An industrial fire-protection company builds its own field equipment. It needs a tracked, remotely driven firefighting platform with a stretcher basket. Crews will send it into burning warehouses, tunnels and car parks to bring out a casualty, carry equipment or drag hose, so that nobody has to walk in. One operator drives it by camera, also through smoke. Anyone beside it must be able to stop it even if its software has failed, and a dead vehicle must be towable.

The basket must come off by gloved hand, without tools, so that other equipment can take its place. Existing lights and tools clamp to MIL-STD-1913 rails. The company's chargers are 24 V. When charge runs low at a fire, the vehicle must soon be back at work without losing its radio link.

The company's workshop machines metal and folds sheet. It has no moulds or dies for this product, and assembles by hand. It will build 40 a year.

| Need | Target or limit |
|---|---|
| Payload on the basket | 200 kg |
| Towing pull | 1960 N |
| Slope with payload, up and down | 35° |
| Speed on level ground with payload | at least 4 km/h |
| Mixed work on one charge | 5 h |
| Width, for doorways | at most 850 mm |
| Length, for goods lifts | at most 1600 mm |
| Height of the loading surface | at most 750 mm |
| Clearance under the body, for charged hose | at least 75 mm |
| Mass without payload | at most 240 kg |
| Any item one person lifts in the field | at most 15 kg |
| Return to work after a low-charge warning | 5 min |
| Sealing | IP67 |
| Surroundings | -20 to 60 °C, wet |

**Design reasoning**

**What the slope and the hose ask of the drive**

I plan for 212 kg empty and 412 kg laden. The sprocket takes 14 track links of 71.1 mm per turn, an effective radius of 158.5 mm.

- Climbing 35° laden: 412 × 9.81 × sin 35° = 2320 N, or 184 N m a side. Rolling resistance brings it to about 200.
- Pulling 1960 N: 155 N m a side.
- Turning on the spot, laden, at a grip of 0.8: 0.8 × 4042 N × 0.837 m / 4 = 677 N m. Over tracks 0.6 m apart that is 1130 N each, or 179 N m.

Each side gets a 600 W, 24 V motor and a 40:1 gearbox. They give 1.9 × 40 × 0.94 = 71 N m continuously and 241 at peak; the gearbox bears 260. All three cases are therefore short-time duties. The spring-applied brake holds 8 × 40 = 320 N m at the wheel, 1.7 times the 35° load.

**Fitting drive, batteries and load into one narrow hull**

| Choice | Alternative | Why it loses |
|---|---|---|
| Motors lengthwise, bevel gearboxes | Motors in line with the wheels | Half the hull is 182 mm inside. Even at the 850 mm limit it is 239; motor and brake take 190, leaving 49 for a 40:1 gearbox |
| Drive at the front | Drive at the rear | Two gearboxes reach 148 mm in from each wall and leave 68 between them; a battery is 145 wide |
| Two packs through the tail | One pack under the deck | The basket covers the deck, and one pack of the same energy weighs 23 kg, over the 15 kg limit |
| Screwed machined plates | Welded sheet box | Thin sheet needs a welded boss at every mounting, and shrinkage moves the drive bores |
| Swinging bogies | Sprung rollers | The weight nearly doubles with payload; a spring soft enough when empty sags when laden |

The belly lies 89 mm above the ground. The side plates are 25 mm thick with pockets 15 deep, so they hold full threads for the bearing housings and bogies.

**Keeping track loads out of the gearbox**

I take 5 kN on each drive wheel: 1.5 kN of track pull, 2.0 kN of weight, the rest for preload and shock. The wheel's middle is 93 mm outside the hull, and its two 6208 bearings are 40 mm apart. The outer one carries 5 × 110/40 = 13.8 kN, against a static rating of about 19. A flanged housing passes this into the side plate, and its 100 mm spigot also centres the gearbox.

The steel hub is pressed and keyed onto the shaft. An M12 screw draws it with 55 kN against a hardened ring, which is also the land for the shaft seal. The seal sits behind a greased gap.

**Roller pairs that share uneven ground**

Each rocker carries two roller axles 184 mm apart and swings 9° either way. The front roller then rises 15 mm and stops 2 mm short of the drive wheel. The rocker turns on its pin in two bushes, whose middles lie on either side of the track's middle.

The rear idler slides 22 mm in and 18 out. A jack screw sets it, and four screws clamp it. A rail and a tenon carry its bending load by shape.

**A load that comes off by gloved hand**

Four 77 mm knobs draw conical pins into bosses on the deck. The basket's feet drop over the pins' studs and are kept by ring pins. The feet are only 200 mm apart across the hull, so four outer legs rest on rubber at ±174 mm. With 200 kg on the basket's side tube, the far feet must hold 1962 × 154/274 = 1100 N down; without the legs it would be 2240 N.

The tubes are 28.6 mm with a 3 mm wall. All 200 kg on the middle of one cross tube, 304 mm between posts, gives 1962 × 304/4 / 1398 mm³ = 107 MPa, away from the welds.

**Pieces, and what 40 a year allows**

| Pieces | Material | Process and its demand |
|---|---|---|
| Side plates, nose, tail, deck, hatch | 6061-T6 | Milled; inside corners take a cutter's radius |
| Floor | 6061-T6 | Lasered; flat, with drilled features |
| Wheel discs, sprockets | 6061-T6 | Lasered with stock, then milled |
| Rollers, housings, knobs, bosses | 6061-T6 | Turned; drilled or fluted on the mill |
| Drive shafts, shoulder rings | Stainless 420 | Turned; bearing and seal surfaces ground |
| Wheel hubs, pivot pins | 42CrMo4 | Turned |
| Roller and idler axles, coupling pins | Stainless 303 | Turned |
| Bulkheads, tray, socket wall | 5052-H32 | Lasered and folded, 6 mm inside radius |
| Basket | 6061 tube, 5052 webs and posts | Bent soft and aged, coped, TIG welded |
| Battery guides, keeper | Acetal | Milled; they slide without grease |

None of these needs its own mould or die. Tracks, motors, gearboxes, brakes, bearings, seals, batteries, daylight and infrared cameras, lamps, radio module and rails are bought.

**Power, stopping and cables**

Each 24 V, 50 Ah pack feeds its own fuse and one side of an ideal-diode switch, so one can be pulled while the other keeps the radio alive. Floating sockets leave the guides to carry the packs. Whether the company's 24 V chargers suit lithium-ion packs is still to be asked.

One contact of the stop button makes the controller ramp down over 1 s. A second starts a timer that cuts the supply of contactor and brakes after 2 s, without software. A tow socket on the tail lifts the brakes of a dead vehicle.

Motor cables and battery returns run below the electronics tray, most signal cables above it. None crosses a moving joint. The two leads to the deck have 300 mm to spare, so that it can be lifted and unplugged.

**Assembly and service**

1. Screw up sides, nose, tail and floor with soft sealant.
2. Fit the bearing housings. Press on the drive wheels while the hull is empty, with an anvil behind each shaft so that the bearings take no pressing force.
3. Add gearboxes, motors, brakes, tensioners and bogies, then the tracks.
4. Fit guides, floor electronics, bulkheads and the loaded tray; wire up and close the deck.
5. Insert the packs, shut the hatch and mount the basket.

In service, packs come out behind four hand knobs. Electronics are reached by removing basket and deck.

**Check against the brief**

| Target | Verdict |
|---|---|
| Payload 200 kg | Not shown yet: 107 MPa is for a cross tube's middle. The weaker welds at the posts and the overhang before the front feet must be worked out, then the welded basket load-tested |
| Pull 1960 N | Partly missed. Short pulls only: continuous torque gives 2 × 71/0.1585 = 900 N, less rolling resistance. Empty, it needs a grip of 1960/2080 = 0.94, so tracks will usually slip first. Question for the buyer: may full pulls be short, with 200 kg aboard to cut that grip to 1960/4042 = 0.48? |
| 35° laden | Up: torque suffices for short climbs, 200 of 241 N m; how long the motors bear it must be worked out, grip to be tested. Down: missed nose first, allowed only to 30°; steeper slopes are backed down |
| 4 km/h | Met: 4.5 at the motors' rated 3000 rpm, where rolling takes about 20 of 71 N m a side |
| 5 h | To be tested; 2400 Wh allows 480 W on average, against which the draw in mixed work must be worked out |
| Width, length | Met: 736 of 850 mm and 1435 of 1600, with the basket's ends in. Pulled out past a stretcher of about 2 m, they miss the 1600 mm. Question for the buyer: may a casualty lying flat be kept out of goods lifts? |
| Loading height, clearance | Met: 674 mm of at most 750, and 89 of at least 75 |
| Mass 240 kg | 212 estimated; to be weighed |
| Items up to 15 kg | Met for a pack, 11.6 kg; basket estimated at 12 |
| Driving through smoke | Forward by infrared camera, to be tested. Missed in reverse: the tail has only a daylight camera and needs an infrared one too |
| Lights and tools on rails | Two deck rails take them, but only 80 mm is free under the basket; taller ones need rails beside it |
| Tool-free basket, 5 min return | Hand-worked throughout; time, also with the basket's new ends out over the hatch, and grip on the small ring pins in gloves, to be tested; their rings, 11 mm inside, admit no gloved finger and must grow |
| Stop without software, towing when dead, IP67 | To be tested; the only stop button is on the tail. Four in series must replace it, one at each corner, clear of the tracks and beside the basket, in the (850 - 736)/2 = 57 mm left on each side; on nose and tail the pulled-out ends would bar the way to them |
| -20 to 60 °C | Missed for continuous work at 60 °C. The sealed hull has no fan; I estimate 1.5 h from a cool start, and steady work up to about 40 °C. Cooling fins outside, and packs and electronics that stand the remaining heat, must be worked out; they cost mass, of which a pack may gain 3.4 kg and the whole vehicle 28. What charge and current the packs still give at -20 °C must be worked out |

The slope limit comes from balance. With the centre of mass estimated 500 mm up and 10 ahead of the middle, it tips at atan(353/500) = 35° nose down and atan(484/500) = 44° nose up. The basket must therefore sit 130 mm further back: with its load it weighs 212 kg and shifts the balance by 130 × 212/412 = 67 mm, for about 40° both ways, to be confirmed by a tilt test.

The basket is also shorter than an adult lying flat. A full-length stretcher overhangs it and must be strapped down. To keep head and feet off the walls, the basket needs ends that pull out past the stretcher, within the 3 kg it may still gain.

The model that follows has none of these changes yet. I won't release it without four stop buttons within reach, the rear infrared camera, rails beside the basket, larger rings on its pins, the cooling, packs and electronics for 60 °C, the basket's new place and its pull-out ends.

design.py (build123d, millimetres) builds the pieces and their assembly, and ends with product, the parts list, where each made piece names the folder of its shop programs. Its other words: bodies: what moves as one, the first standing still; joins: how the copies of a body hold; joints: a tree, each at 0 in the pose drawn; stops: copies that meet at the end of a range; couples: gears, screws, belts and cables; followers: pushed along until they touch; rolls: how it runs on the floor; cables: drawn only; order: each copy with the way it comes from, and how far; show: about six seconds of the product at work; along: threaded on before the wire is fixed; bends: pressed aside as the other moves; carries: the load of its use; yearly: how many are made in a year; spec: the ratings, loads, sizes and flows of such a product; drives: what moves each axis; tools: tool points with their payload; tolerances: datums, sizes and fits that matter, by piece. Part 1 of 4:

FILE: design.py
"""Compact tracked firefighting robot with its stretcher basket. x points to its left, -y forward, z up."""

import functools
import math

from build123d import *


RIGHT, LEFT = SIDES = (-1, 1)
UP, DOWN, FORE, AFT = (0, 0, 1), (0, 0, -1), (0, -1, 0), (0, 1, 0)
ON = (Align.CENTER, Align.CENTER, Align.MIN)
UNDER = (Align.CENTER, Align.CENTER, Align.MAX)

# ---------------------------------------------------------------- standard sizes
PITCH = {3: 0.5, 4: 0.7, 5: 0.8, 6: 1, 8: 1.25, 10: 1.5, 12: 1.75, 16: 1.5}
CLEAR = {3: 3.4, 4: 4.5, 5: 5.5, 6: 6.6, 8: 9, 10: 11, 12: 13}
CAP_HEAD = {3: (5.5, 2.5), 4: (7, 3), 5: (8.5, 4), 6: (10, 5), 8: (13, 6), 10: (16, 8), 12: (18, 10)}  # ISO 4762 head, key
SUNK_KEY = {3: 2, 4: 2.5, 5: 3, 6: 4, 8: 5, 10: 6}  # ISO 10642 key
SUNK_HEAD = 2.24  # ISO 10642 head over thread
COUNTERBORE = {3: 6.2, 4: 7.6, 5: 9.5, 6: 11, 8: 14}
BEARINGS = {6004: (20, 42, 12), 6205: (25, 52, 15), 6208: (40, 80, 18)}  # bore, outside, width
CIRCLIPS = {42: (1.75, 44.5, 1.85, 4.1, 5.9), 52: (2, 55, 2.15, 4.7, 6.7), 80: (2.5, 83.5, 2.65, 7, 8.5)}  # DIN 472: thickness, groove, its width, ring, lug
KEY_W, KEY_H, KEY_SUNK, KEY_HUB = 10, 8, 5, 3.3  # DIN 6885 A on a shaft of 35
DOWEL_D, DOWEL_L, PIN_D, PIN_L = 6, 16, 8, 30  # ISO 2338
LOCK_WASHER_D, LOCK_WASHER_T = 10.8, 1.8  # a pair of wedge-locking washers M6, DIN 25201
BUTTON_HOLE, GASKET_T, GASKET_GAP = 22.5, 1, 0.8  # IEC 60947-5-1, 22 mm; the gasket under a button's head, free and squeezed
CORD_D, CORD_GROOVE_W, CORD_GROOVE_DEEP = 3, 4, 2.3
SHEET, STRAP, FLOOR_T = 4.76, 9.53, 12.7  # stock thicknesses
SHEET_R = 6  # inside bend radius
LEAD_IN, RELIEF_W = 0.5, 4  # chamfer at a bore's mouth; groove behind a thread
DEBURR = 0.5  # chamfer on the cut edges of large pieces, where a hand meets them
PLAY, JOURNAL_GRIP = 0.04, 0.01  # off a spigot that slips into its bore; onto a bearing's journal (k5), whose outer ring stands still and slips into its seat (H7)
SHROUD_H = 7  # of the keyed sockets on bought units
GROMMET_HOLE, GROMMET_BORE, GROMMET_D, GROMMET_LIP, GROMMET_BARB = 40, 32, 48, 2, 0.8

# ---------------------------------------------------------------- hull
HULL_X, HULL_Y = 207, 465  # half width, half length
WALL, DECK_T = 25, 15
BELLY_Z, CHIN_Z, CREASE_Z, DECK_Z = 89, 107, 366, 450
LEAN = 30  # of the nose's and tail's facets
INNER_X, RIM_Z = HULL_X - WALL, DECK_Z - DECK_T
FACET_RUN = (RIM_Z - CREASE_Z) * math.tan(math.radians(LEAN))
DECK_Y, CHIN_RUN = HULL_Y - FACET_RUN, CHIN_Z - BELLY_Z
FLOOR_Z, FLOOR_Y = BELLY_Z + FLOOR_T, HULL_Y - CHIN_RUN
REBATE_X, RELIEF_R = 201, 8  # nose, tail and floor are let into the side plates
EDGE_BREAK, HULL_BREAK, EDGE_ROUND = 1.5, 2.5, 3
RECESS, RECESS_DEEP = [(76, 411), (116, 326), (98, 310), (-256, 360), (-274, 411)], 4  # the flank's sunk panel: y, z
SIDE_POCKETS, SIDE_POCKET_DEEP = [(-275, -200, 318, 412), (-150, 95, 318, 412), (-280, -125, 122, 298), (-20, 200, 122, 298), (220, 425, 190, 298)], 15
DECK_POCKETS, DECK_POCKET_DEEP = [(-135, -40, -385, -230), (40, 135, -385, -230), (-165, 165, -140, 5), (-60, 165, 25, 160), (-165, 165, 180, 320)], 7
POCKET_R = 10
END_T, LEDGE_T, LEDGE_Z = 34, 66, 370  # nose and tail: plate, and the ledge under the deck
NOSE_POCKETS, NOSE_SKIN = [(-160, -10, 122, 285), (10, 160, 122, 285)], 9
END_SCREWS = [(43, 413), (15, 352), (15, 280), (15, 200), (15, 122)]  # behind the face, height
DECK_SCREW_X, DECK_SCREW_Y, DECK_SCREW_PITCH, END_SCREW_XS = 194, 413, 84, (-165, -100, -34, 34, 100, 165)
DECK_SCREWS = [(s * DECK_SCREW_X, k * DECK_SCREW_PITCH) for s in SIDES for k in range(-4, 5)] + [(x, s * DECK_SCREW_Y) for s in SIDES for x in END_SCREW_XS]
FLOOR_SCREW_X, FLOOR_SCREW_Y = 191, 439
FLOOR_SCREWS = [(s * FLOOR_SCREW_X, k * DECK_SCREW_PITCH) for s in SIDES for k in range(-5, 6)] + [(x, s * FLOOR_SCREW_Y) for s in SIDES for x in (-135, -45, 45, 135)]
DECK_CORD = (373, 806, 6)  # width, length, corner
EYE_X, EYE_Z, EYE_RING, EYE_WIRE, EYE_RISE = 156, 406, 42, 8, 26
CAMERA_ZS, BEZEL_D, BEZEL_T, APERTURE, BEZEL_CIRCLE = (400, 332), 67, 14, 40, 56
CAMERA_BOSS_D, CAMERA_BLEND, CAMERA_L = 66, 4.76, 42
GLASS_D, GLASS_T, GLASS_SEAT, CAMERA_FLANGE = 45.8, 4, 10, 2.8
CAMERA_D, CAMERA_FLATS, CAMERA_PLAY, CAMERA_RING = 38, (18, 16), 0.05, 41  # two unlike flats keep a camera level and the right way up
CAMERA_GAP = (GLASS_SEAT - GLASS_T - CAMERA_FLANGE) / 2  # for an O-ring on each face of the camera's flange
WINDOW_AT, WINDOW_W, WINDOW_L, WINDOW_T, WINDOW_LAND, WINDOW_MARGIN = (-118, 91), 83, 134, 5, 12, 6
BUTTON_AT = (-14, 40)  # on the window
WINDOW_SCREWS = [(i * (WINDOW_W / 2 - WINDOW_MARGIN), j * (WINDOW_L / 2 - WINDOW_MARGIN)) for i in (-1, 0, 1) for j in (-1, 0, 1) if i or j]
CONE_Y, CONE_PILOT, CONE_FLANGE_T, CONE_CIRCLE, REGISTER_DEEP = -358, 20, 9, 44, 4
DECK_RING = 42  # bore of the O-ring under each boss
RAIL_X, RAIL_Y, RAIL_L, RAIL_H, RAIL_SCREW_GAP = 165, -304, 170, 16, 100
HATCH_Z, OPENING_W, OPENING_H, HATCH_W, HATCH_H, HATCH_T = 215, 310, 180, 360, 210, 15
HATCH_CORD, PAD_T = (320, 190, 12), 6
HATCH_KNOBS, HATCH_PINS = [(s * 170, t * 55) for s in SIDES for t in SIDES], [(s * 170, 0) for s in SIDES]
HATCH_PIN_SUNK, HATCH_PIN_HOLE, INSERT_L, KNOB_THREAD, KNOB_TRAP = 12, 8.4, 12, 10, 7  # the hatch hangs on two pins; a knob's thread draws back into a trap behind the hatch's own
PANEL_Z, PANEL_T, STOP_X, SOCKET_X, VENT_X, TOW_X = 345, 4, -90, 70, 120, -150  # fittings over the hatch, on the tail

# ---------------------------------------------------------------- tracks and drive wheels
TRACK_X, TRACK_W, LINKS, TEETH = 300, 136, 35, 14
LUG_H, BAND_T, HORN_H, SLOT_W, SLOT_L = 17, 16, 20, 19, 38
RUN_Z = LUG_H + BAND_T  # the face that the wheels run on
WHEEL_R, IDLER_R, ROLLER_R = 156, 96, 53
DRIVE_Y, IDLER_Y = -363, 474
DRIVE_Z, IDLER_Z, ROLLER_Z = RUN_Z + WHEEL_R, RUN_Z + IDLER_R, RUN_Z + ROLLER_R
DISC_IN, DISC_OUT = 27, 46  # a disc's faces from the track's middle
DISC_T = DISC_OUT - DISC_IN
WHEEL_SPOKES, SPOKE_W, WHEEL_RIM_R, WHEEL_FACE_R, WHEEL_STEP, WHEEL_HUB_R = 6, 28, 132, 146, 5, 61
IDLER_SPOKES, IDLER_SPOKE_W, IDLER_RIM_R, IDLER_HUB_R, IDLER_SPIN = 5, 20, 82, 30, 5
SPROCKET_T, TOOTH_BASE, TOOTH_TIP, TOOTH_H = 15, 32, 16, 15
HUB_SPIGOT, HUB_BORE, HUB_COLLAR, HUB_IN, HUB_WEB, WHEEL_CIRCLE = 84, 78, 116, -50, -8, 100
WHEEL_SCREWS, WHEEL_DOWELS, DRIVE_PIN_HOLE, WHEEL_BREAK = (0, 45, 135, 180, 225, 315), (90, 270), 8.03, 2
SHAFT_D, SHAFT_END, SHAFT_COLLAR, SHAFT_THREAD, SHAFT_FILLET = 40, 35, 50, 28, 1.5
SHAFT_STEPS = (-91, -34, -8, 14, 41, 84)  # from the hull's outer face: end, journal, collar, journal, hub seat, end
HUB_GRIP, HUB_SCREW, HUB_WASHER_D, HUB_WASHER_T = 0.02, 12, 50, 10  # the hub is pressed on (m6 in H7); its screw, drawn to 55 kN, keeps it on its ring up to 560 N m
LAND_D, LAND_FROM, LAND_TO = 50, SHAFT_STEPS[3] + BEARINGS[6208][2], TRACK_X + HUB_IN - HULL_X  # a hard ring between bearing and hub: the hub's shoulder and the seal's land
HUB_KEY_Z, HUB_KEY_L, GEARBOX_KEY_Z, GEARBOX_KEY_L, GEARBOX_BORE_L = 63.5, 36, -63, 50, 60  # two opposite keys in the hub, a long one in the gearbox
HOUSING_D, HOUSING_FLANGE, HOUSING_FLANGE_T, HOUSING_IN, HOUSING_OUT, HOUSING_CIRCLE = 100, 140, 10, -33, 46, 120
SEAL_D, SEAL_W, SEAL_Z, SEAL_STOP_D, LABYRINTH_D = 72, 8, 34, 64, 85  # the seal goes in from outside, lip toward the water, behind a greased gap round the hub
HOUSING_RING_Z, RING_GROOVE_W, RING_GROOVE_DEEP = -11, 4.2, 2.35
RATIO, GEAR_YIELD, GEAR_PEAK_NM, BRAKE_NM = 40, 0.94, 260, 8  # a brake holds twice its share of 30 degrees laden, 1.5 times that of 40; a track slips before its gearbox is overloaded
MOTOR_RPM, MOTOR_NM, MOTOR_PEAK_NM, MOTOR_TOP_RPM = 3000, 1.9, 6.4, 3360  # the top speed is for level ground, 5 km/h
GEARBOX_SCREW, GEARBOX_FLANGE_T, MOTOR_IN, MOTOR_FACE = 53, 10, 94, 87  # the motor's axis inside the wall, its face behind the shaft
MOTOR_KEY, BRAKE_KEY = (5, 9), (6, 12)  # DIN 6885 on shafts of 14 and 19: width, and the top from the axis
MOTOR_D, MOTOR_L, MOTOR_SCREW, MOTOR_SHAFT = 104, 140, 46, 14
BRAKE_D, BRAKE_L, BRAKE_CIRCLE, BRAKE_BORE, BRAKE_FLANGE, BRAKE_DISC_T, BRAKE_HUB_L = 103, 49.8, 90, 19, 7, 7, 20  # the disc rubs on the brake's own steel flange

# ---------------------------------------------------------------- bogies
BOGIE_Y, PIVOT_Z, ROLLER_GAP, BOGIE_SWING = -72, 138, 184, 9  # at its stop the front roller is 2 clear of the drive wheel
ROCKER_W, ROCKER_R, EAR_R, PIVOT_D, BUSH_D, BUSH_FLANGE = 40, 28, 20, 20, 23, 1.5
PIVOT_RISE = PIVOT_Z - ROLLER_Z
BRACKET_W, BRACKET_KNEE, BRACKET_SHOULDER, BRACKET_TOP, BRACKET_BEVELS, PIVOT_SUNK = 68, 39, 73, 86, (28, 36), 35
PIVOT_GAP = BUSH_FLANGE + 0.2
BRACKET_OUT = TRACK_X - HULL_X - PIVOT_GAP
PIVOT_HUB_R, PIVOT_HUB_BLEND, NOTCH_R = 18, 6, 20  # behind the ear, the rocker's hub reaches into a notch of the bracket
NOTCH_Z = BRACKET_OUT - ROCKER_W / 2
BELLY_RISE, BELLY_BLEND = 15, 25  # the rocker is arched over the track's horns
BUMP_FROM, BUMP_L = 12, 24  # two bump stops under the bracket, on which the rocker's back lands flat
BUMP_APEX, BUMP_SLOPE = (PIVOT_RISE - ROCKER_R) / math.cos(math.radians(BOGIE_SWING)), math.tan(math.radians(BOGIE_SWING))
BRACKET_DROP, BUMP_LINE = BUMP_APEX - BUMP_FROM * BUMP_SLOPE, [(x, abs(x) * BUMP_SLOPE - BUMP_APEX) for x in (BRACKET_W / 2 + 10, 0, -BRACKET_W / 2 - 10)]
BRACKET_BOLTS = [(s * 22, z) for s in SIDES for z in (29, 55)]
BRACKET_TOP_BOLTS = [(s * 22, 78) for s in SIDES]
BRACKET_SEAT, BRACKET_TOP_SEAT, BRACKET_DOWEL = 45, 53, (0, 42)
BUSH_L, BUSH_FLANGE_D, PIVOT_HEAD_D, PIVOT_HEAD_T, PIVOT_RECESS_D, PIVOT_RECESS = 15, 30, 30.6, 6, 31, 7.5
PIVOT_CORD, PIVOT_GROOVE_D, PIVOT_GROOVE_W = 2, 27.8, 2.65  # an O-ring at each end keeps mud from the two bushes
PIVOT_HEAD = NOTCH_Z + ROCKER_W - PIVOT_RECESS + 2 * PIVOT_GAP  # from the hull
AXLE_COLLAR, ROLLER_IN, ROLLER_FLOOR, ROLLER_HOLES, ROLLER_CIRCLE, WASHER_T = 3, 26, 39, 8, 66, 6
ROLLER_HOLE_D, AXLE_THREAD = 12.5, 16

# ---------------------------------------------------------------- tensioners
TENSIONER_Z, TENSIONER_H, BLOCK_Y, BLOCK_L = 138, 65, 275, 108
SLIDE_IN, SLIDE_T, SLIDE_FROM, SLIDE_TO = 14, 12, -48, 145  # from the track's middle; along, from the block's middle
BLOCK_OUT = TRACK_X + SLIDE_IN - HULL_X
TONGUE_AT, TONGUE_L, TONGUE_H, TONGUE_RISE, SLACKEN, TIGHTEN = 6, 56, 18, 10, 22, 18
SLIDE_PLAY, RAIL_RISE = 0.1, 6  # the tongue stands on a rail as long as the block, which takes the idler's moment
TENON_FROM, TENON_TO, TENON_H = 83, 135, 34  # the carrier's tenon in the slide plate's second window
CLAMP_ALONG, CLAMP_RISE, CARRIER_SCREWS = (-20, 16), 25, (90, 122)
BLOCK_BOLTS, BLOCK_CORD = [(s * 32, t * 19) for s in SIDES for t in SIDES], (82, 56, 9)
CARRIER_FROM, CARRIER_W, CARRIER_R = 79, 46, 38
JACK_D, JACK_L, JACK_THREAD, LOCK_L = 12, 160, 26, 12
JACK_FREE = CARRIER_FROM + BLOCK_L / 2 + 1  # backed off so far, it leaves the block
CAP_D, CAP_T, CAP_CIRCLE = 36, 9, 15

# ---------------------------------------------------------------- lamps and radio
LAMP_X, LAMP_Y, GUARD_W, GUARD_H, GUARD_L = 279, -406, 122, 70, 69
LAMP_RISE, LAMP_R, LAMP_L, LENS_D, LENS_GAP = 42, 27, 80, 33, 40
GUARD_T, GUARD_R, GRILLE_SLANT, GRILLE_PITCH, GRILLE_SLOT, GRILLE_BORDER = 1.9, 2.5, 30, 10.2, 8, 5.5
LAMP_FRONT = GUARD_T + 2
LAMP_SCREWS = [(-18, 56), (18, 56)]
ARM_Y = LAMP_Y + LAMP_SCREWS[0][1]
ARM_W, ARM_L, ARM_T, ARM_FOOT, ARM_H, ARM_SUNK, ARM_SCREWS = 44, 100, 10, 13, 43, 5, [(-11, -33), (11, -33)]
LEAD_DROP, LEAD_AT = 22, (0, LAMP_SCREWS[0][1])  # the lamp's lead goes through the arm's foot and up between the lamp's screws
GLAND_AT = (ARM_Y, RIM_Z - LEAD_DROP)
RADIO_Y, RADIO_Z, RADIO_L, RADIO_H, RADIO_T, RADIO_LID_T, RADIO_WALL, RADIO_FLOOR = 284, 382, 156, 134, 32, SHEET, 10, 5
RADIO_OUTLINE = [(-78, -67), (58, -67), (78, -29), (78, 29), (58, 67), (-78, 67)]
RADIO_LID_SCREWS = [(54 - 32 * k, s * 62) for s in SIDES for k in range(4)] + [(-73, 35 * (k - 1.5)) for k in range(4)] + [(73, 27 * k) for k in (-1, 0, 1)]
RADIO_SCREWS = [(x, z) for x in (-50, 36) for z in (-20, 30)]
AERIAL_RISE, AERIAL_OUT, AERIAL_L = 38, 17, 124
MOUNT_T, MOUNT_FROM, MOUNT_TO, MOUNT_LOW, MOUNT_HIGH, MOUNT_LIP, MOUNT_TAIL_T = 47, -99, 46, -30, 43, 22, 15
RADIO_KNOB, RADIO_WAY, CHANNEL_DEEP = (156, -14), -30, 35
CONDUIT_OUT, CONDUIT_Z, CONDUIT_SPIGOT = 17, 10, 16
FOOT_FROM, FOOT_TO, FOOT_T, FOOT_H, FOOT_BEVEL, FOOT_SCREW, FOOT_WAY = -174, -142, 30, 53, 16, (-166, 18), -156

# ---------------------------------------------------------------- module couplings and basket
COUPLING_X, COUPLING_YS, BOSS_D, BOSS_T, BOSS_H, BOSS_THREAD, BOSS_CIRCLE, BOSS_PILOT = 100, (-186, 364), 56, 8, 24, 42, 30, 18
KNOB_D, KNOB_LOW, KNOB_HIGH, KNOB_LOBES, SLEEVE_D, SLEEVE_HIGH, SLEEVE_NECK, SLEEVE_NECK_H = 77, 10, 33, 8, 42, 54, 28, 4
STUD_TIP, STUD_HIGH = 9.5, 102
STUD_D, STUD_ROOT, STUD_CONE = 18, 1.5, (72, 80)  # the stud is thick and plain where the foot pushes, with a round root
BOSS_PITCH, BOSS_SCREW_SUNK, PIN_COLLAR, PIN_NECK, RING_PIN_D, RING_PIN_TURN = 2, 5.2, 4, 28, 5, 10
RING_PIN_Z = SLEEVE_HIGH + STRAP + RING_PIN_D / 2 + 0.2  # the pin goes in just over the basket's foot, with the knob slack
SLEEVE_LOW, FOOT_HOLE, BUFFER_SQUEEZE = KNOB_HIGH + 0.5, 18.5, 1  # the sleeve sits on the pin's shoulder and keeps the knob captive; the knob draws the legs onto their buffers
TUBE_D, TUBE_WALL, TUBE_R, HORN = 28.575, 3, 57, 9  # HORN: a coped end stops this far from its mate's axis
BASKET_X, BASKET_Y, BASKET_Z, BAYS, LONG_X = 328, 703, 660, 5, 256
RUNNER_X, RUNNER_Z, RIB_YS = 152, 560, (-129, 421, 633)
CROSS_YS = [-BASKET_Y + k * 2 * BASKET_Y / BAYS for k in range(1, BAYS)]
STRAP_W, STRAP_R, LEG_X, LEG_REACH, BUFFER_D, BUFFER_H = 45, 6, 174, 29, 40, 20
SADDLE_FROM, SADDLE_TO = 19, 33  # over these heights a foot widens to a saddle for its weld

# ---------------------------------------------------------------- inside the hull
BULKHEAD_YS, BULKHEAD_Z, BULKHEAD_H, BULKHEAD_FLANGE, BULKHEAD_SCREWS, BULKHEAD_HOLE = (-194, 304), 310, 121, 40, (40, 100), 26
SHIM_T, SHIM_W, SHIM_L, SHIM_SLOT = 0.76, 26, 84, 7  # a bulkhead drops in with room on both sides; shims of 0.46 to 1.21 are picked to fill it
BULKHEAD_X = INNER_X - SHIM_T
MOUNT_XS, MOUNT_H = (-120, 0, 120), 15
TRAY_Z, TRAY_W, TRAY_LIP = BULKHEAD_Z + SHEET + MOUNT_H, 330, 26
TRAY_FROM, TRAY_TO = BULKHEAD_YS[0] + 14, BULKHEAD_YS[1] - 14
TRAY_WAYS, BULKHEAD_WAYS, BULKHEAD_WAY_Z = [(-112, 70), (0, 70), (112, 70), (50, -8)], (-95, 0, 95), 86  # for cables
BATTERY_X, BATTERY_Y, BATTERY_Z, BATTERY_W, BATTERY_L, BATTERY_H, BUMPER = 78.5, 140, 127, 145, 300, 175, 3
BAIL_W, BAIL_L, BAIL_R, BAIL_D, BAIL_OUT, BAIL_Z = 120, 65, 15, 10, 9, 88  # a pack's handle folds down behind the hatch; swung out, it leaves 110 x 55 for a gloved hand
HEEL_OUT, HEEL_Z = 21, 122  # where the hatch's pad presses a pack
GUIDE_W, GUIDE_LIP, GUIDE_L, GUIDE_SCREWS, GUIDE_LEAD, GUIDE_RAMP = 24, 5, 280, (-100, 100), 4, 15
GUIDES = [(s * BATTERY_X + t * (BATTERY_W / 2 + 0.5 + GUIDE_LIP - GUIDE_W / 2), t) for s in SIDES for t in SIDES]
GUIDE_Y = BATTERY_Y + GUIDE_L / 2 + 4
KEEPER_L, KEEPER_W, KEEPER_T, KEEPER_LEAD = 216, 24, 7, 2.5
KEEPER_SCREWS = [(s * BATTERY_X, 0) for s in SIDES]
PLUG_Z, PLUG_W, PLUG_H, PLUG_L = 235, 44, 22, 22  # off the pack's middle, so that it goes in one way up only
SOCKET_W, SOCKET_H, SOCKET_L, SOCKET_WALL, SOCKET_FLOAT, SOCKET_SCREW, SOCKET_FLANGE = 54, 32, 27, 3, 2.5, 40, 5  # its insert floats, so that the guides carry the pack
SOCKET_WALL_W, SOCKET_WALL_H, SOCKET_WALL_FOOT, SOCKET_WALL_SCREWS = 320, 160, 40, [(x, -26) for x in (-140, 0, 140)]
UNITS = {  # place, body, and the screws' gap through its base
    "Computer": ((-75, -112), (120, 96, 52), 134), "Ethernet switch": ((88, -135), (84, 50, 28), 98), "Converter": ((88, -70), (84, 54, 30), 98),
    "Contactor": ((0, 150), (54, 54, 60), 68), "Ideal diode": ((0, 240), (104, 56, 54), 118), "Fuse": ((125, 158), (30, 80, 30), 44),
    "Control fuse": ((-68, 170), (20, 36, 22), 34), "Link fuse": ((68, 170), (20, 36, 22), 34), "Motor controller": ((0, 20), (140, 120, 44), 156),
    "Brake chopper": ((135, 52), (50, 80, 44), 62), "Braking resistor": ((135, -35), (50, 70, 26), 62)}
FLOOR_UNITS = ("Motor controller", "Brake chopper", "Braking resistor")  # they lie on heat paste, and give their heat to the floor
UNIT_BASE, TRAY_UNITS = 5, [name for name in UNITS if name not in FLOOR_UNITS]
TERMINAL_R, TERMINAL_H = 7, 14
TERMINALS = {"Contactor": [(0, -14), (0, 14)], "Ideal diode": [(x, 0) for x in (-38, 0, 38)], "Fuse": [(0, -26), (0, 26)], "Motor controller": [(x, 42) for x in (-30, 0, 30)],
             "Brake chopper": [(0, 30), (0, 10), (-12, -26), (12, -26)], "Braking resistor": [(-12, 0), (12, 0)]}
PORTS = {  # keyed sockets on a unit's top: place, and the lead's diameter
    "Computer": {"supply": (48, 14, 4), "Ethernet": (48, -8, 5), "CAN": (48, 36, 4), "stop board": (-15, 10, 4), "antenna": (-48, 20, 3)},
    "Ethernet switch": {name: (20 * (k - 1.5), row * 11, 5) for row, names in ((-1, ("daylight camera", "infrared camera", "spare", "module socket")),
                                                                            (1, ("computer", "radio", "supply", "rear camera"))) for k, name in enumerate(names)},
    "Converter": {"supply": (-10, 12, 5), "computer": (-28, -12, 4), "switch": (10, -12, 4)},
    "Contactor": {"coil": (-18, 0, 4)}, "Ideal diode": {"control rail": (-20, -18, 4)},
    **{name: {"in": (0, 9, 4), "out": (0, -9, 4)} for name in ("Control fuse", "Link fuse")},
    "Motor controller": {"CAN": (40, -20, 4), "stop board": (22, -20, 4), **{f"{hand} {lead}": (s * x, y, d) for s, hand in ((RIGHT, "right"), (LEFT, "left"))
                                                                        for lead, x, y, d in (("motor", 50, -42, 12), ("sensors", 59, -15, 5), ("battery", 56, 20, 3))}}}
MOTOR_PORTS, MOTOR_PORT_R, MOTOR_BOX_END, BRAKE_PORT_R = {"motor": (10, 12), "sensors": (-12, 5)}, 62, MOTOR_L - 14, 28  # across the lead box, and the lead's diameter
BOARD_AT, BOARD_W, BOARD_L, BOARD_T, BOARD_R, BOARD_MARGIN, SPACER_H = (-60, -8), 180, 90, 1.6, 3, 4.5, 10
BOARD_ROWS = {1: ("power button", "supply", "converter", "controller", "stop button", None, None, "contactor"),
              -1: ("right lamp", "left lamp", "computer", "tow socket", "tow stop", None, "right brake", "left brake")}
BOARD_PLUGS = {name: (20 * (k - 3.5), row * 32) for row, names in BOARD_ROWS.items() for k, name in enumerate(names) if name}
BOARD_HOLES = [(x, s * (BOARD_L / 2 - BOARD_MARGIN)) for x in (BOARD_MARGIN - BOARD_W / 2, 0, BOARD_W / 2 - BOARD_MARGIN) for s in SIDES]


# ================================================================ places and features
def at(point, out=UP, along=None):
    """A place whose z points out of the work."""
    return Location(Plane(point, x_dir=along, z_dir=out))


def flank(side, out, y, z):
    """A place on one flank: z outward, y up."""
    return at((side * out, y, z), (side, 0, 0), (0, side, 0))


def lengthwise(side, out, y, z):
    """A place on one flank: z outward, x toward the tail."""
    return at((side * out, y, z), (side, 0, 0), AFT)


def circle(d, angles):
    return [(d / 2 * math.cos(math.radians(a)), d / 2 * math.sin(math.radians(a))) for a in angles]


def spaced(count, first=0):
    return [first + k * 360 / count for k in range(count)]


def on_top(points, z):
    return [Pos(x, y, z) for x, y in points]


def below(points, z):
    return [at((x, y, z), DOWN) for x, y in points]


def drilled(places, d, depth):
    with Locations(*places):
        Cylinder(d / 2, depth, align=UNDER, mode=Mode.SUBTRACT)


def pointed(places, d, depth):
    """A hole that ends in the drill's point."""
    drilled(places, d, depth)
    with Locations(*[p * Pos(0, 0, -depth) for p in places]):
        Cone(0, d / 2, 0.3 * d, align=UNDER, mode=Mode.SUBTRACT)


def tapped(places, d, depth):
    """A blind thread, with the tap drill's run-out under it."""
    drilled(places, d - PITCH[d], depth + 2 * PITCH[d])
    drilled(places, d, depth)


def counterbored(places, d, depth, sunk):
    drilled(places, CLEAR[d], depth)
    drilled(places, COUNTERBORE[d], sunk)


def countersunk(places, d, depth):
    drilled(places, CLEAR[d], depth)
    head = SUNK_HEAD * d / 2
    with Locations(*places):
        Cone(CLEAR[d] / 2, head, head - CLEAR[d] / 2, align=UNDER, mode=Mode.SUBTRACT)


def lead_in(places, d, size=LEAD_IN):
    with Locations(*places):
        Cone(d / 2, d / 2 + size, size, align=UNDER, mode=Mode.SUBTRACT)


def outline(points, plane=Plane.XY, radius=0):
    with BuildSketch(plane) as sketch:
        with BuildLine():
            Polyline(*points, close=True)
        make_face()
        if radius:
            fillet(sketch.vertices(), radius)
    return sketch.sketch


def half_section(points):
    """Corners (r, z) of a round piece; (r, z, c) is chamfered by c, (r, z, -c) rounded."""
    with BuildSketch(Plane.XZ) as sketch:
        with BuildLine():
            Polyline(*[p[:2] for p in points], close=True)
        make_face()
        for r, z, size in (p for p in points if len(p) == 3):
            corner = sketch.vertices().sort_by_distance((r, z, 0))[0]
            chamfer(corner, size) if size > 0 else fillet(corner, -size)
    return sketch.sketch


def pockets(boxes, plane):
    with BuildSketch(plane) as sketch:
        for u0, u1, v0, v1 in boxes:
            with Locations(((u0 + u1) / 2, (v0 + v1) / 2)):
                RectangleRounded(u1 - u0, v1 - v0, POCKET_R)
    return sketch.sketch


def cord_groove(width, length, radius, plane):
    with BuildSketch(plane) as sketch:
        RectangleRounded(width + CORD_GROOVE_W, length + CORD_GROOVE_W, radius + CORD_GROOVE_W / 2)
        RectangleRounded(width - CORD_GROOVE_W, length - CORD_GROOVE_W, radius - CORD_GROOVE_W / 2, mode=Mode.SUBTRACT)
    return sketch.sketch


def spoke_windows(count, width, hub, rim, radius):
    with BuildSketch() as sketch:
        Circle(rim)
        Circle(hub, mode=Mode.SUBTRACT)
        with PolarLocations(rim / 2 + 5, count):
            Rectangle(rim + 10, width, mode=Mode.SUBTRACT)
        fillet(sketch.vertices(), radius)
    return sketch.sketch


def bearing_seat(places, size, width):
    """A bore through width for two bearings, between a lip and a circlip."""
    _, outside, wide = BEARINGS[size]
    _, groove, slot, _, _ = CIRCLIPS[outside]
    drilled(places, outside - 7, width)
    drilled(places, outside, width / 2 + AXLE_COLLAR + wide)
    drilled([p * Pos(0, 0, AXLE_COLLAR + wide + slot - width / 2) for p in places], groove, slot)
    lead_in(places, outside)


def bent_angle(t, r, foot, rise):
    """Section of a square angle with a round heel: the heel at the origin, the foot along +u, the upright along +v."""
    with BuildSketch() as sketch:
        Polygon((0, 0), (foot, 0), (foot, t), (t, t), (t, rise), (0, rise), align=None)
        fillet(sketch.vertices().sort_by_distance((t, t, 0))[0], r)
        fillet(sketch.vertices().sort_by_distance((0, 0, 0))[0], r + t)
    return sketch.sketch


# ================================================================ hull
SIDE_HALF = [(FLOOR_Y, BELLY_Z), (HULL_Y, CHIN_Z), (HULL_Y, CREASE_Z), (DECK_Y, RIM_Z)]
SIDE_OUTLINE = [(-y, z) for y, z in SIDE_HALF[::-1]] + SIDE_HALF  # from the rim at the nose, under the belly, to the rim at the tail


def side_plate(side):
    """The inner face lies on x = 0."""
    outside = lambda y, z: at((side * WALL, y, z), (side, 0, 0))
    inside = lambda y, z: at((0, y, z), (-side, 0, 0))
    land = [(HULL_Y - END_T, FLOOR_Z), (HULL_Y - END_T, LEDGE_Z), (HULL_Y - LEDGE_T, LEDGE_Z), (HULL_Y - LEDGE_T, DECK_Z)]  # the ledges butt on it, so the rim is whole and level
    with BuildPart() as plate:
        plan = outline(SIDE_OUTLINE, Plane.YZ)
        extrude(plan, WALL, dir=(side, 0, 0))
        chamfer(plate.faces().sort_by(Axis.X)[0 if side == RIGHT else -1].edges(), HULL_BREAK)
        floor = outline(RECESS, Plane.YZ.offset(side * (WALL - RECESS_DEEP)), 12).face()
        extrude(floor, RECESS_DEEP, dir=(side, 0, 0), mode=Mode.SUBTRACT)
        chamfer(plate.faces().sort_by(Axis.X)[0 if side == RIGHT else -1].inner_wires()[0].edges(), RECESS_DEEP - 0.5)
        extrude(pockets(SIDE_POCKETS, Plane.YZ), SIDE_POCKET_DEEP, dir=(side, 0, 0), mode=Mode.SUBTRACT)
        with BuildSketch(Plane.YZ):  # rebate for nose, tail and floor
            Rectangle(3 * HULL_Y, 3 * DECK_Z)
            Polygon(*land, *[(-y, z) for y, z in land[::-1]], align=None, mode=Mode.SUBTRACT)
            with Locations(*[(s * (HULL_Y - LEDGE_T + 5), LEDGE_Z + 5) for s in SIDES]):
                Circle(RELIEF_R)
        extrude(amount=REBATE_X - INNER_X, dir=(side, 0, 0), mode=Mode.SUBTRACT)
        lip = Pos(side * (REBATE_X - INNER_X), 0, 0) * plan.wire()
        chamfer([e for e in plate.edges().filter_by_position(Axis.Z, 0, RIM_Z - 1) if lip.distance_to(e.center()) < 0.01], DEBURR)
        drilled([outside(DRIVE_Y, DRIVE_Z)], HOUSING_D, WALL)
        lead_in([outside(DRIVE_Y, DRIVE_Z)], HOUSING_D, EDGE_BREAK)
        tapped([outside(DRIVE_Y + y, DRIVE_Z + z) for y, z in circle(HOUSING_CIRCLE, spaced(6))], 8, 17.5)
        tapped([inside(DRIVE_Y + s * GEARBOX_SCREW, DRIVE_Z + t * GEARBOX_SCREW) for s in SIDES for t in SIDES], 8, 17.5)
        countersunk([outside(s * (HULL_Y - y), z) for s in SIDES for y, z in END_SCREWS], 5, WALL)
        tapped([outside(BOGIE_Y + y, PIVOT_Z + z) for y, z in BRACKET_BOLTS], 8, 17.5)
        tapped([outside(BOGIE_Y + y, PIVOT_Z + z) for y, z in BRACKET_TOP_BOLTS] + [outside(ARM_Y + y, RIM_Z + z) for y, z in ARM_SCREWS], 6, 14)
        drilled([outside(BLOCK_Y + y, TENSIONER_Z + z) for y, z in BLOCK_BOLTS], CLEAR[10], WALL)
        drilled([outside(BOGIE_Y + BRACKET_DOWEL[0], PIVOT_Z + BRACKET_DOWEL[1]), outside(BLOCK_Y, TENSIONER_Z)], DOWEL_D, DOWEL_L / 2 + 2)
        drilled([outside(*GLAND_AT)], 12, WALL)  # M12 x 1.5 for the lamp's gland
        tapped([inside(y + way * BULKHEAD_HOLE, BULKHEAD_Z + z) for y, way in zip(BULKHEAD_YS, (1, -1)) for z in BULKHEAD_SCREWS], 6, 12.5)
        tapped(on_top([(x - side * INNER_X, y) for x, y in DECK_SCREWS if x == side * DECK_SCREW_X], RIM_Z), 5, 12)
        tapped(below([(x - side * INNER_X, y) for x, y in FLOOR_SCREWS if x == side * FLOOR_SCREW_X], FLOOR_Z), 5, 10)
        if side == RIGHT:
            foot = [(FOOT_SCREW[0], CONDUIT_Z + s * FOOT_SCREW[1]) for s in SIDES]
            tapped([outside(RADIO_Y + y, RADIO_Z + z) for y, z in RADIO_SCREWS + foot], 5, 10)
            drilled([outside(RADIO_Y + RADIO_KNOB[0], RADIO_Z + RADIO_KNOB[1])], CLEAR[6], WALL)
            drilled([outside(RADIO_Y + FOOT_WAY, RADIO_Z + CONDUIT_Z)], 12, WALL)  # M12 x 1.5 for the radio's gland
    return plate.part


def make_right_side_plate():
    return side_plate(RIGHT)


def make_left_side_plate():
    return side_plate(LEFT)


def on_facet(x, z):
    """A place on the leaning facet of the nose or tail, whose upright face lies on y = 0."""
    lean = math.radians(LEAN)
    return at((x, (z - CREASE_Z) * math.tan(lean), z), (0, -math.cos(lean), math.sin(lean)), (1, 0, 0))


def flatted(d, play, corner, plane=Plane.XY):
    """Section of a camera's body, or of its way through the hull."""
    with BuildSketch(plane) as sketch:
        Circle(d / 2)
        with Locations(((CAMERA_FLATS[1] - CAMERA_FLATS[0]) / 2, 0)):
            Rectangle(sum(CAMERA_FLATS) - 2 * play, 2 * d, mode=Mode.INTERSECT)
        fillet(sketch.vertices(), corner)
    return sketch.sketch


def camera_seat(z):
    extrude(flatted(APERTURE, 0, POCKET_R, Plane.XZ.shift_origin((0, 0, z))), LEDGE_T, dir=AFT, mode=Mode.SUBTRACT)
    tapped([at((x, 0, z + up), FORE) for x, up in circle(BEZEL_CIRCLE, spaced(6))], 3, 7)


@functools.cache
def end_plate():
    """What nose and tail share."""
    chin = CHIN_Z - FLOOR_Z
    with BuildPart() as plate:
        with Locations(on_facet(0, CAMERA_ZS[0])):  # all that lies behind the facet
            Box(3 * REBATE_X, 2 * DECK_Z, DECK_Z, align=UNDER)
        with Locations(at((0, LEDGE_T, CAMERA_ZS[0]), FORE)):
            Cylinder(CAMERA_BOSS_D / 2, 2 * LEDGE_T, align=ON)
        fillet(plate.edges().filter_by(GeomType.ELLIPSE), CAMERA_BLEND)
        section = [(chin, FLOOR_Z), (END_T, FLOOR_Z), (END_T, LEDGE_Z), (LEDGE_T, LEDGE_Z), (LEDGE_T, RIM_Z), (0, RIM_Z), (0, CHIN_Z)]
        extrude(outline(section, Plane.YZ), REBATE_X, both=True, mode=Mode.INTERSECT)
        seams = [e for s in (0, -1) for e in plate.faces().sort_by(Axis.X)[s].edges() if e.center().Y < END_T - 1 and e.center().Z > CHIN_Z]  # beside the upright face and the facet
        chamfer(seams, DEBURR)
        camera_seat(CAMERA_ZS[0])
        tapped([on_facet(s * EYE_X, EYE_Z) for s in SIDES], 10, 19)
        tapped([at((s * REBATE_X, y, z), (s, 0, 0)) for s in SIDES for y, z in END_SCREWS], 5, 12)
        tapped(on_top([(x, HULL_Y - DECK_SCREW_Y) for x in END_SCREW_XS], RIM_Z), 5, 12)
        tapped(below([(x, HULL_Y - y) for x, y in FLOOR_SCREWS if y == FLOOR_SCREW_Y], FLOOR_Z), 5, 10)
    return plate.part


def make_nose():
    with BuildPart() as nose:
        add(end_plate())
        extrude(pockets(NOSE_POCKETS, Plane.XZ.offset(-NOSE_SKIN)), END_T, dir=AFT, mode=Mode.SUBTRACT)
        camera_seat(CAMERA_ZS[1])
    return nose.part


def make_tail():
    with BuildPart() as tail:
        add(end_plate())
        with BuildSketch(Plane.XZ):
            with Locations((0, HATCH_Z)):
                RectangleRounded(OPENING_W, OPENING_H, 8)
        extrude(amount=-END_T, mode=Mode.SUBTRACT)
        extrude(pockets([(STOP_X - 35, STOP_X + 35, PANEL_Z - 19, PANEL_Z + 17)], Plane.XZ.offset(-PANEL_T)), END_T - PANEL_T, dir=AFT, mode=Mode.SUBTRACT)
        tapped([at((x, 0, HATCH_Z + z), FORE) for x, z in HATCH_KNOBS], 10, INSERT_L + 3)
        drilled([at((x, 0, HATCH_Z + z), FORE) for x, z in HATCH_PINS], PIN_D, HATCH_PIN_SUNK + 2)
        tapped([at((REBATE_X, HULL_Y - RADIO_Y - RADIO_KNOB[0], RADIO_Z + RADIO_KNOB[1]), (1, 0, 0))], 6, 12)
        drilled([at((STOP_X, 0, PANEL_Z), FORE)], BUTTON_HOLE, PANEL_T)
        drilled([at((x, 0, PANEL_Z), FORE) for x in (SOCKET_X, TOW_X)], 16, END_T)  # M16 x 1.5
        drilled([at((VENT_X, 0, PANEL_Z), FORE)], 12, END_T)  # M12 x 1.5
    return tail.part


def unit_screws(name, side=1):
    (x, y), (_, length, _), gap = UNITS[name]
    return [(side * x + s * gap / 2, y + t) for s in SIDES for t in ((-length / 2 + 10, length / 2 - 10) if length > 90 else (0,))]


GUIDE_HOLES = [(x, GUIDE_Y + y) for x, _ in GUIDES for y in GUIDE_SCREWS]
SOCKET_WALL_HOLES = [(x, BATTERY_Y + y) for x, y in SOCKET_WALL_SCREWS]
FLOOR_UNIT_HOLES = [p for name in FLOOR_UNITS for p in unit_screws(name)]


def make_floor():
    with BuildPart() as floor:
        with BuildSketch():
            RectangleRounded(2 * REBATE_X - 1, 2 * FLOOR_Y, 3)
        extrude(amount=FLOOR_T)
        chamfer(floor.edges().group_by(Axis.Z)[0], DEBURR)
        countersunk(below(FLOOR_SCREWS, 0), 5, FLOOR_T)
        tapped(on_top(GUIDE_HOLES + SOCKET_WALL_HOLES + FLOOR_UNIT_HOLES, FLOOR_T), 5, 8.5)  # blind, so that the belly stays tight
    return floor.part


COUPLINGS = [(s * COUPLING_X, y) for s in SIDES for y in COUPLING_YS]
CONE_SCREWS = circle(CONE_CIRCLE, spaced(6))
BOSS_SCREWS = [(x + u, y + v) for x, y in COUPLINGS for u, v in circle(BOSS_CIRCLE, spaced(3))]
RAIL_SCREWS = [(s * RAIL_X, RAIL_Y + t * RAIL_SCREW_GAP / 2) for s in SIDES for t in SIDES]


def make_deck():
    with BuildPart() as deck:
        with BuildSketch():
            RectangleRounded(2 * HULL_X, 2 * DECK_Y, 4)
        extrude(amount=DECK_T)
        chamfer(deck.edges().group_by(Axis.Z)[-1], HULL_BREAK)
        chamfer(deck.edges().group_by(Axis.Z)[0], DEBURR)
        extrude(pockets(DECK_POCKETS, Plane.XY), DECK_POCKET_DEEP, mode=Mode.SUBTRACT)
        extrude(cord_groove(*DECK_CORD, Plane.XY), CORD_GROOVE_DEEP, mode=Mode.SUBTRACT)
        with BuildSketch(Plane.XY.offset(DECK_T)):
            with Locations(WINDOW_AT):
                RectangleRounded(WINDOW_W + 0.8, WINDOW_L + 0.8, 4.4)
        extrude(amount=-WINDOW_T, mode=Mode.SUBTRACT)
        chamfer(deck.faces().sort_by(Axis.Z)[-1].inner_wires()[0].edges(), LEAD_IN)
        with BuildSketch():
            with Locations(WINDOW_AT):
                RectangleRounded(WINDOW_W - 2 * WINDOW_LAND, WINDOW_L - 2 * WINDOW_LAND, POCKET_R)
        extrude(amount=DECK_T, mode=Mode.SUBTRACT)
        countersunk(on_top(DECK_SCREWS, DECK_T), 5, DECK_T)
        tapped(on_top([(WINDOW_AT[0] + x, WINDOW_AT[1] + y) for x, y in WINDOW_SCREWS], DECK_T - WINDOW_T), 3, 6)
        tapped(on_top(RAIL_SCREWS, DECK_T), 5, 10)
        drilled(on_top(COUPLINGS, DECK_T), BOSS_PILOT, REGISTER_DEEP)
        lead_in(on_top(COUPLINGS, DECK_T), BOSS_PILOT)
        counterbored(below(BOSS_SCREWS, 0), 5, DECK_T, BOSS_SCREW_SUNK)
        drilled([Pos(0, CONE_Y, DECK_T)], CONE_PILOT, REGISTER_DEEP)
        lead_in([Pos(0, CONE_Y, DECK_T)], CONE_PILOT)
        tapped(on_top([(x, CONE_Y + y) for x, y in CONE_SCREWS], DECK_T), 3, 9)
        with BuildSketch(Plane.XY.offset(DECK_T)):
            with Locations(*COUPLINGS):
                Circle((DECK_RING + CORD_D + CORD_GROOVE_W) / 2)
                Circle((DECK_RING + CORD_D - CORD_GROOVE_W) / 2, mode=Mode.SUBTRACT)
        extrude(amount=-CORD_GROOVE_DEEP, mode=Mode.SUBTRACT)
    return deck.part


def make_antenna_window():
    with BuildPart() as window:
        with BuildSketch():
            RectangleRounded(WINDOW_W, WINDOW_L, 4)
        extrude(amount=WINDOW_T)
        countersunk(on_top(WINDOW_SCREWS, WINDOW_T), 3, WINDOW_T)
        drilled(on_top([BUTTON_AT], WINDOW_T), BUTTON_HOLE, WINDOW_T)
    return window.part


def make_hatch():
    with BuildPart() as hatch:
        with BuildSketch():
            RectangleRounded(HATCH_W, HATCH_H, 12)
        extrude(amount=HATCH_T)
        chamfer(hatch.edges().group_by(Axis.Z)[-1], HULL_BREAK)
        extrude(cord_groove(*HATCH_CORD, Plane.XY), CORD_GROOVE_DEEP, mode=Mode.SUBTRACT)
        drilled(on_top(HATCH_KNOBS, HATCH_T), 6, HATCH_T)
        drilled(below(HATCH_KNOBS, 0), KNOB_TRAP, KNOB_THREAD + 1)
        drilled(below(HATCH_PINS, 0), HATCH_PIN_HOLE, HATCH_T)
        lead_in(below(HATCH_PINS, 0), HATCH_PIN_HOLE, 1)
    return hatch.part


def make_battery_pad():
    """Foam on the hatch that presses a battery into its socket."""
    with BuildPart() as pad:
        with BuildSketch():
            RectangleRounded(120, 40, 6)
        extrude(amount=PAD_T)
    return pad.part


BEZEL_SECTION = [(GLASS_D / 2 + 0.1, 0, 0.5), (BEZEL_D / 2, 0, 0.5), (BEZEL_D / 2, BEZEL_T, 1.2), (APERTURE / 2, BEZEL_T, 1), (APERTURE / 2, GLASS_SEAT), (GLASS_D / 2 + 0.1, GLASS_SEAT)]


def make_camera_bezel():
    with BuildPart() as bezel:
        revolve(half_section(BEZEL_SECTION), Axis.Z)
        counterbored(on_top(circle(BEZEL_CIRCLE, spaced(6)), BEZEL_T), 3, BEZEL_T, 3.2)
    return bezel.part


CONE_SECTION = [(0, -3), (CONE_PILOT / 2 - PLAY, -3, 0.5), (CONE_PILOT / 2 - PLAY, 0), (28, 0, 0.5), (28, CONE_FLANGE_T, 1.5), (16, CONE_FLANGE_T), (13.5, 31, -3), (0, 31)]


def make_locating_cone():
    with BuildPart() as cone:
        revolve(half_section(CONE_SECTION), Axis.Z)
        countersunk(on_top(CONE_SCREWS, CONE_FLANGE_T), 3, CONE_FLANGE_T)
    return cone.part


# ================================================================ drive
def housing_section():
    _, outside, wide = BEARINGS[6208]
    _, groove, slot, _, _ = CIRCLIPS[outside]
    r, seat, clip, shoulder = HOUSING_D / 2 - PLAY, outside / 2, SHAFT_STEPS[2] - wide, SHAFT_STEPS[3] + wide
    ring = [(r - RING_GROOVE_DEEP * deep, HOUSING_RING_Z + s * RING_GROOVE_W / 2) for deep, s in ((0, -1), (1, -1), (1, 1), (0, 1))]
    return [(seat, HOUSING_IN, 1), (r, HOUSING_IN, 1), *ring, (r, 0), (HOUSING_FLANGE / 2, 0, 0.5), (HOUSING_FLANGE / 2, HOUSING_FLANGE_T, 1), (HOUSING_D / 2, HOUSING_FLANGE_T),
            (HOUSING_D / 2, HOUSING_OUT, 3), (LABYRINTH_D / 2, HOUSING_OUT, 0.5), (LABYRINTH_D / 2, SEAL_Z + SEAL_W), (SEAL_D / 2, SEAL_Z + SEAL_W, 1), (SEAL_D / 2, SEAL_Z),
            (SEAL_STOP_D / 2, SEAL_Z), (SEAL_STOP_D / 2, shoulder), (seat, shoulder),
            (seat, clip), (groove / 2, clip), (groove / 2, clip - slot), (seat, clip - slot)]


def make_bearing_housing():
    with BuildPart() as housing:
        revolve(half_section(housing_section()), Axis.Z)
        drilled(on_top(circle(HOUSING_CIRCLE, spaced(6)), HOUSING_FLANGE_T), CLEAR[8], HOUSING_FLANGE_T)
    return housing.part

def shaft_section():
    a, b, c, d, e, f = SHAFT_STEPS
    end, journal, collar, seat = (SHAFT_END - PLAY) / 2, (SHAFT_D + JOURNAL_GRIP) / 2, SHAFT_COLLAR / 2, (SHAFT_END + HUB_GRIP) / 2
    return [(0, a), (end, a, 1), (end, b), (journal, b, 1), (journal, c), (collar, c, 0.5), (collar, d, 0.5), (journal, d), (journal, e, 0.8), (seat, e, -SHAFT_FILLET), (seat, f, 1), (0, f)]


def key_seat(z, side=1):
    return at((side * (SHAFT_END / 2 - KEY_SUNK), 0, z), (side, 0, 0), UP)


HUB_KEYS, GEARBOX_KEYS = [key_seat(HUB_KEY_Z, s) for s in SIDES], [key_seat(GEARBOX_KEY_Z)]


def make_drive_shaft():
    with BuildPart() as shaft:
        revolve(half_section(shaft_section()), Axis.Z)
        for seats, length in ((HUB_KEYS, HUB_KEY_L), (GEARBOX_KEYS, GEARBOX_KEY_L)):
            with BuildSketch(*seats):
                SlotOverall(length, KEY_W)
            extrude(amount=KEY_H, mode=Mode.SUBTRACT)
        tapped([Pos(0, 0, SHAFT_STEPS[-1])], HUB_SCREW, SHAFT_THREAD)
    return shaft.part


LAND_SECTION = [(SHAFT_D / 2, LAND_FROM, LEAD_IN), (LAND_D / 2, LAND_FROM), (LAND_D / 2, LAND_TO - 1.5), (LAND_D / 2 - LEAD_IN, LAND_TO), (SHAFT_D / 2, LAND_TO)]  # a ramp leads the seal's lips on


def make_shoulder_ring():
    with BuildPart() as shoulder:
        revolve(half_section(LAND_SECTION), Axis.Z)
    return shoulder.part


HUB_SECTION = [(SHAFT_END / 2, HUB_IN, 0.5), (HUB_SPIGOT / 2 - PLAY, HUB_IN, 1), (HUB_SPIGOT / 2 - PLAY, -DISC_IN), (HUB_COLLAR / 2, -DISC_IN, 1), (HUB_COLLAR / 2, -SPROCKET_T / 2, 1),
               (HUB_SPIGOT / 2 - PLAY, -SPROCKET_T / 2), (HUB_SPIGOT / 2 - PLAY, DISC_OUT, 0.5), (HUB_BORE / 2, DISC_OUT, 1), (HUB_BORE / 2, HUB_WEB), (SHAFT_END / 2, HUB_WEB, 0.5)]
SPACER_SECTION = [(HUB_SPIGOT / 2, 0, 0.5), (HUB_COLLAR / 2, 0, 1), (HUB_COLLAR / 2, DISC_IN - SPROCKET_T / 2, 1), (HUB_SPIGOT / 2, DISC_IN - SPROCKET_T / 2, 0.5)]


def make_wheel_hub():
    with BuildPart() as hub:
        revolve(half_section(HUB_SECTION), Axis.Z)
        with Locations((0, 0, HUB_IN)):
            Box(SHAFT_END + 2 * KEY_HUB, KEY_W, HUB_WEB - HUB_IN, align=ON, mode=Mode.SUBTRACT)
        drilled(on_top(circle(WHEEL_CIRCLE, WHEEL_SCREWS), -SPROCKET_T / 2), 6, DISC_IN - SPROCKET_T / 2)
        drilled(below(circle(WHEEL_CIRCLE, WHEEL_DOWELS), -DISC_IN), PIN_D, DISC_IN - SPROCKET_T / 2)
    return hub.part


def make_wheel_spacer():
    with BuildPart() as spacer:
        revolve(half_section(SPACER_SECTION), Axis.Z)
        drilled(below(circle(WHEEL_CIRCLE, WHEEL_SCREWS), 0), CLEAR[6], DISC_IN)
    return spacer.part


def make_wheel_disc():
    with BuildPart() as disc:
        Cylinder(WHEEL_R, DISC_T - WHEEL_STEP, align=ON)
        chamfer(disc.edges().filter_by(GeomType.CIRCLE).sort_by(Axis.Z)[-1], WHEEL_BREAK)
        Cylinder(WHEEL_FACE_R, DISC_T, align=ON)
        extrude(spoke_windows(WHEEL_SPOKES, SPOKE_W, WHEEL_HUB_R, WHEEL_RIM_R, 12), DISC_T, mode=Mode.SUBTRACT)
        chamfer(disc.faces().sort_by(Axis.Z)[-1].edges(), WHEEL_BREAK)
        chamfer(disc.faces().sort_by(Axis.Z)[0].edges(), DEBURR)
        drilled([Pos(0, 0, DISC_T)], HUB_SPIGOT, DISC_T)
        lead_in(below([(0, 0)], 0) + on_top([(0, 0)], DISC_T), HUB_SPIGOT, DEBURR)
        holes = on_top(circle(WHEEL_CIRCLE, WHEEL_SCREWS), DISC_T)
        counterbored(holes, 6, DISC_T, 7)
        lead_in(holes, COUNTERBORE[6], DEBURR)
    return disc.part


def make_sprocket():
    with BuildPart() as sprocket:
        with BuildSketch() as plan:
            Circle(WHEEL_R)
            with PolarLocations(WHEEL_R, TEETH, 90):
                Polygon((-2, -TOOTH_BASE / 2), (TOOTH_H, -TOOTH_TIP / 2), (TOOTH_H, TOOTH_TIP / 2), (-2, TOOTH_BASE / 2), align=None)
            fillet([v for v in plan.vertices() if abs(v.Y) > 1], 4)
            add(spoke_windows(WHEEL_SPOKES, SPOKE_W, WHEEL_HUB_R, WHEEL_RIM_R, 12), mode=Mode.SUBTRACT)
            Circle(HUB_SPIGOT / 2, mode=Mode.SUBTRACT)
        extrude(amount=SPROCKET_T)
        lead_in(below([(0, 0)], 0) + on_top([(0, 0)], SPROCKET_T), HUB_SPIGOT)
        drilled(on_top(circle(WHEEL_CIRCLE, WHEEL_SCREWS), SPROCKET_T), CLEAR[6], SPROCKET_T)
        drilled(on_top(circle(WHEEL_CIRCLE, WHEEL_DOWELS), SPROCKET_T), DRIVE_PIN_HOLE, SPROCKET_T)
    return sprocket.part


def washer_section(d, screw, t):
    head, hole = SUNK_HEAD * screw / 2, CLEAR[screw] / 2
    return [(hole, 0), (d / 2, 0), (d / 2, t, 1), (head, t), (hole, t - head + hole)]


HUB_WASHER_SECTION = [(CLEAR[HUB_SCREW] / 2, 0), (HUB_WASHER_D / 2, 0), (HUB_WASHER_D / 2, HUB_WASHER_T, 1), (CLEAR[HUB_SCREW] / 2, HUB_WASHER_T, LEAD_IN)]
ROLLER_WASHER_SECTION = washer_section(30, 8, WASHER_T)


def make_hub_washer():
    with BuildPart() as washer:
        revolve(half_section(HUB_WASHER_SECTION), Axis.Z)
    return washer.part


def make_roller_washer():
    with BuildPart() as washer:
        revolve(half_section(ROLLER_WASHER_SECTION), Axis.Z)
    return washer.part


def frustum(base, top, low, high):
    """A block of the track, between two rectangles (x0, x1, y0, y1); its base lies inside the band."""
    corners = lambda x0, x1, y0, y1: [(x0, y0), (x1, y0), (x1, y1), (x0, y1)]
    with BuildPart() as block:
        loft([outline(corners(*base), Plane.XY.offset(low)), outline(corners(*top), Plane.XY.offset(high))], ruled=True)
    return block.part


def make_track():
    """Corded rubber band with pairs of hooked tread blocks, a row of sprocket holes and two rows of guide horns."""
    run = IDLER_Y - DRIVE_Y
    fall = 2 * math.atan((WHEEL_R - IDLER_R) / run)  # of the upper run
    rim = lambda y, r, a: (0, y + r * math.sin(a), RUN_Z + r + r * math.cos(a))
    stretches = [(run, 0), (math.pi - fall, IDLER_R), (run, 0), (math.pi + fall, WHEEL_R)]
    cord = (2 * run + (math.pi - fall) * IDLER_R + (math.pi + fall) * WHEEL_R - 2 * math.pi * WHEEL_R * LINKS / TEETH) / (2 * math.pi * (LINKS / TEETH - 1))
    pitch = 2 * math.pi * (WHEEL_R + cord) / TEETH

    def along(s):
        """The place at s along the cord, from under the drive wheel: y the way it runs, z outward."""
        place = at((0, DRIVE_Y, RUN_Z), DOWN, (-1, 0, 0))
        for size, r in stretches:
            step = min(s, size * (r + cord) if r else size)
            place *= Pos(0, 0, -r) * Rot(-math.degrees(step / (r + cord)), 0, 0) * Pos(0, 0, r) if r else Pos(0, step, 0)
            s -= step
        return place

    edge, gap = TRACK_W / 2, SLOT_W / 2
    bar = frustum((gap + 1, edge - 0.3, -16, 16), (gap + 4, edge - 5, -7, 7), BAND_T - 2, RUN_Z)
    hook = frustum((gap + 1.8, 35, 0, 38), (gap + 5, 28, 0, 29), BAND_T - 8, RUN_Z - 3)
    horn = frustum((11, 24, -17, 17), (13, 21, -9, 9), 2.5, -HORN_H)
    tread = bar + hook
    link = [tread, horn, mirror(tread, Plane.YZ), mirror(horn, Plane.YZ)]
    half = [(DISC_OUT + 2, RUN_Z), (edge, RUN_Z - 6), (edge, LUG_H)]
    with BuildPart() as track:
        with BuildLine() as loop:
            Line(rim(DRIVE_Y, WHEEL_R, math.pi), rim(IDLER_Y, IDLER_R, math.pi))
            ThreePointArc(rim(IDLER_Y, IDLER_R, math.pi), rim(IDLER_Y, IDLER_R, math.pi / 2), rim(IDLER_Y, IDLER_R, fall))
            Line(rim(IDLER_Y, IDLER_R, fall), rim(DRIVE_Y, WHEEL_R, fall))
            ThreePointArc(rim(DRIVE_Y, WHEEL_R, fall), rim(DRIVE_Y, WHEEL_R, -math.pi / 2), rim(DRIVE_Y, WHEEL_R, math.pi))
        sweep(outline(half + [(-x, z) for x, z in half[::-1]], Plane.XZ.offset(-DRIVE_Y)), loop.wire())
        add([along((k + 0.5) * pitch) * block for k in range(LINKS) for block in link])
        with Locations(*[along(k * pitch) for k in range(LINKS)]):
            Box(SLOT_W, SLOT_L, 2 * BAND_T + 4, mode=Mode.SUBTRACT)
    return track.part
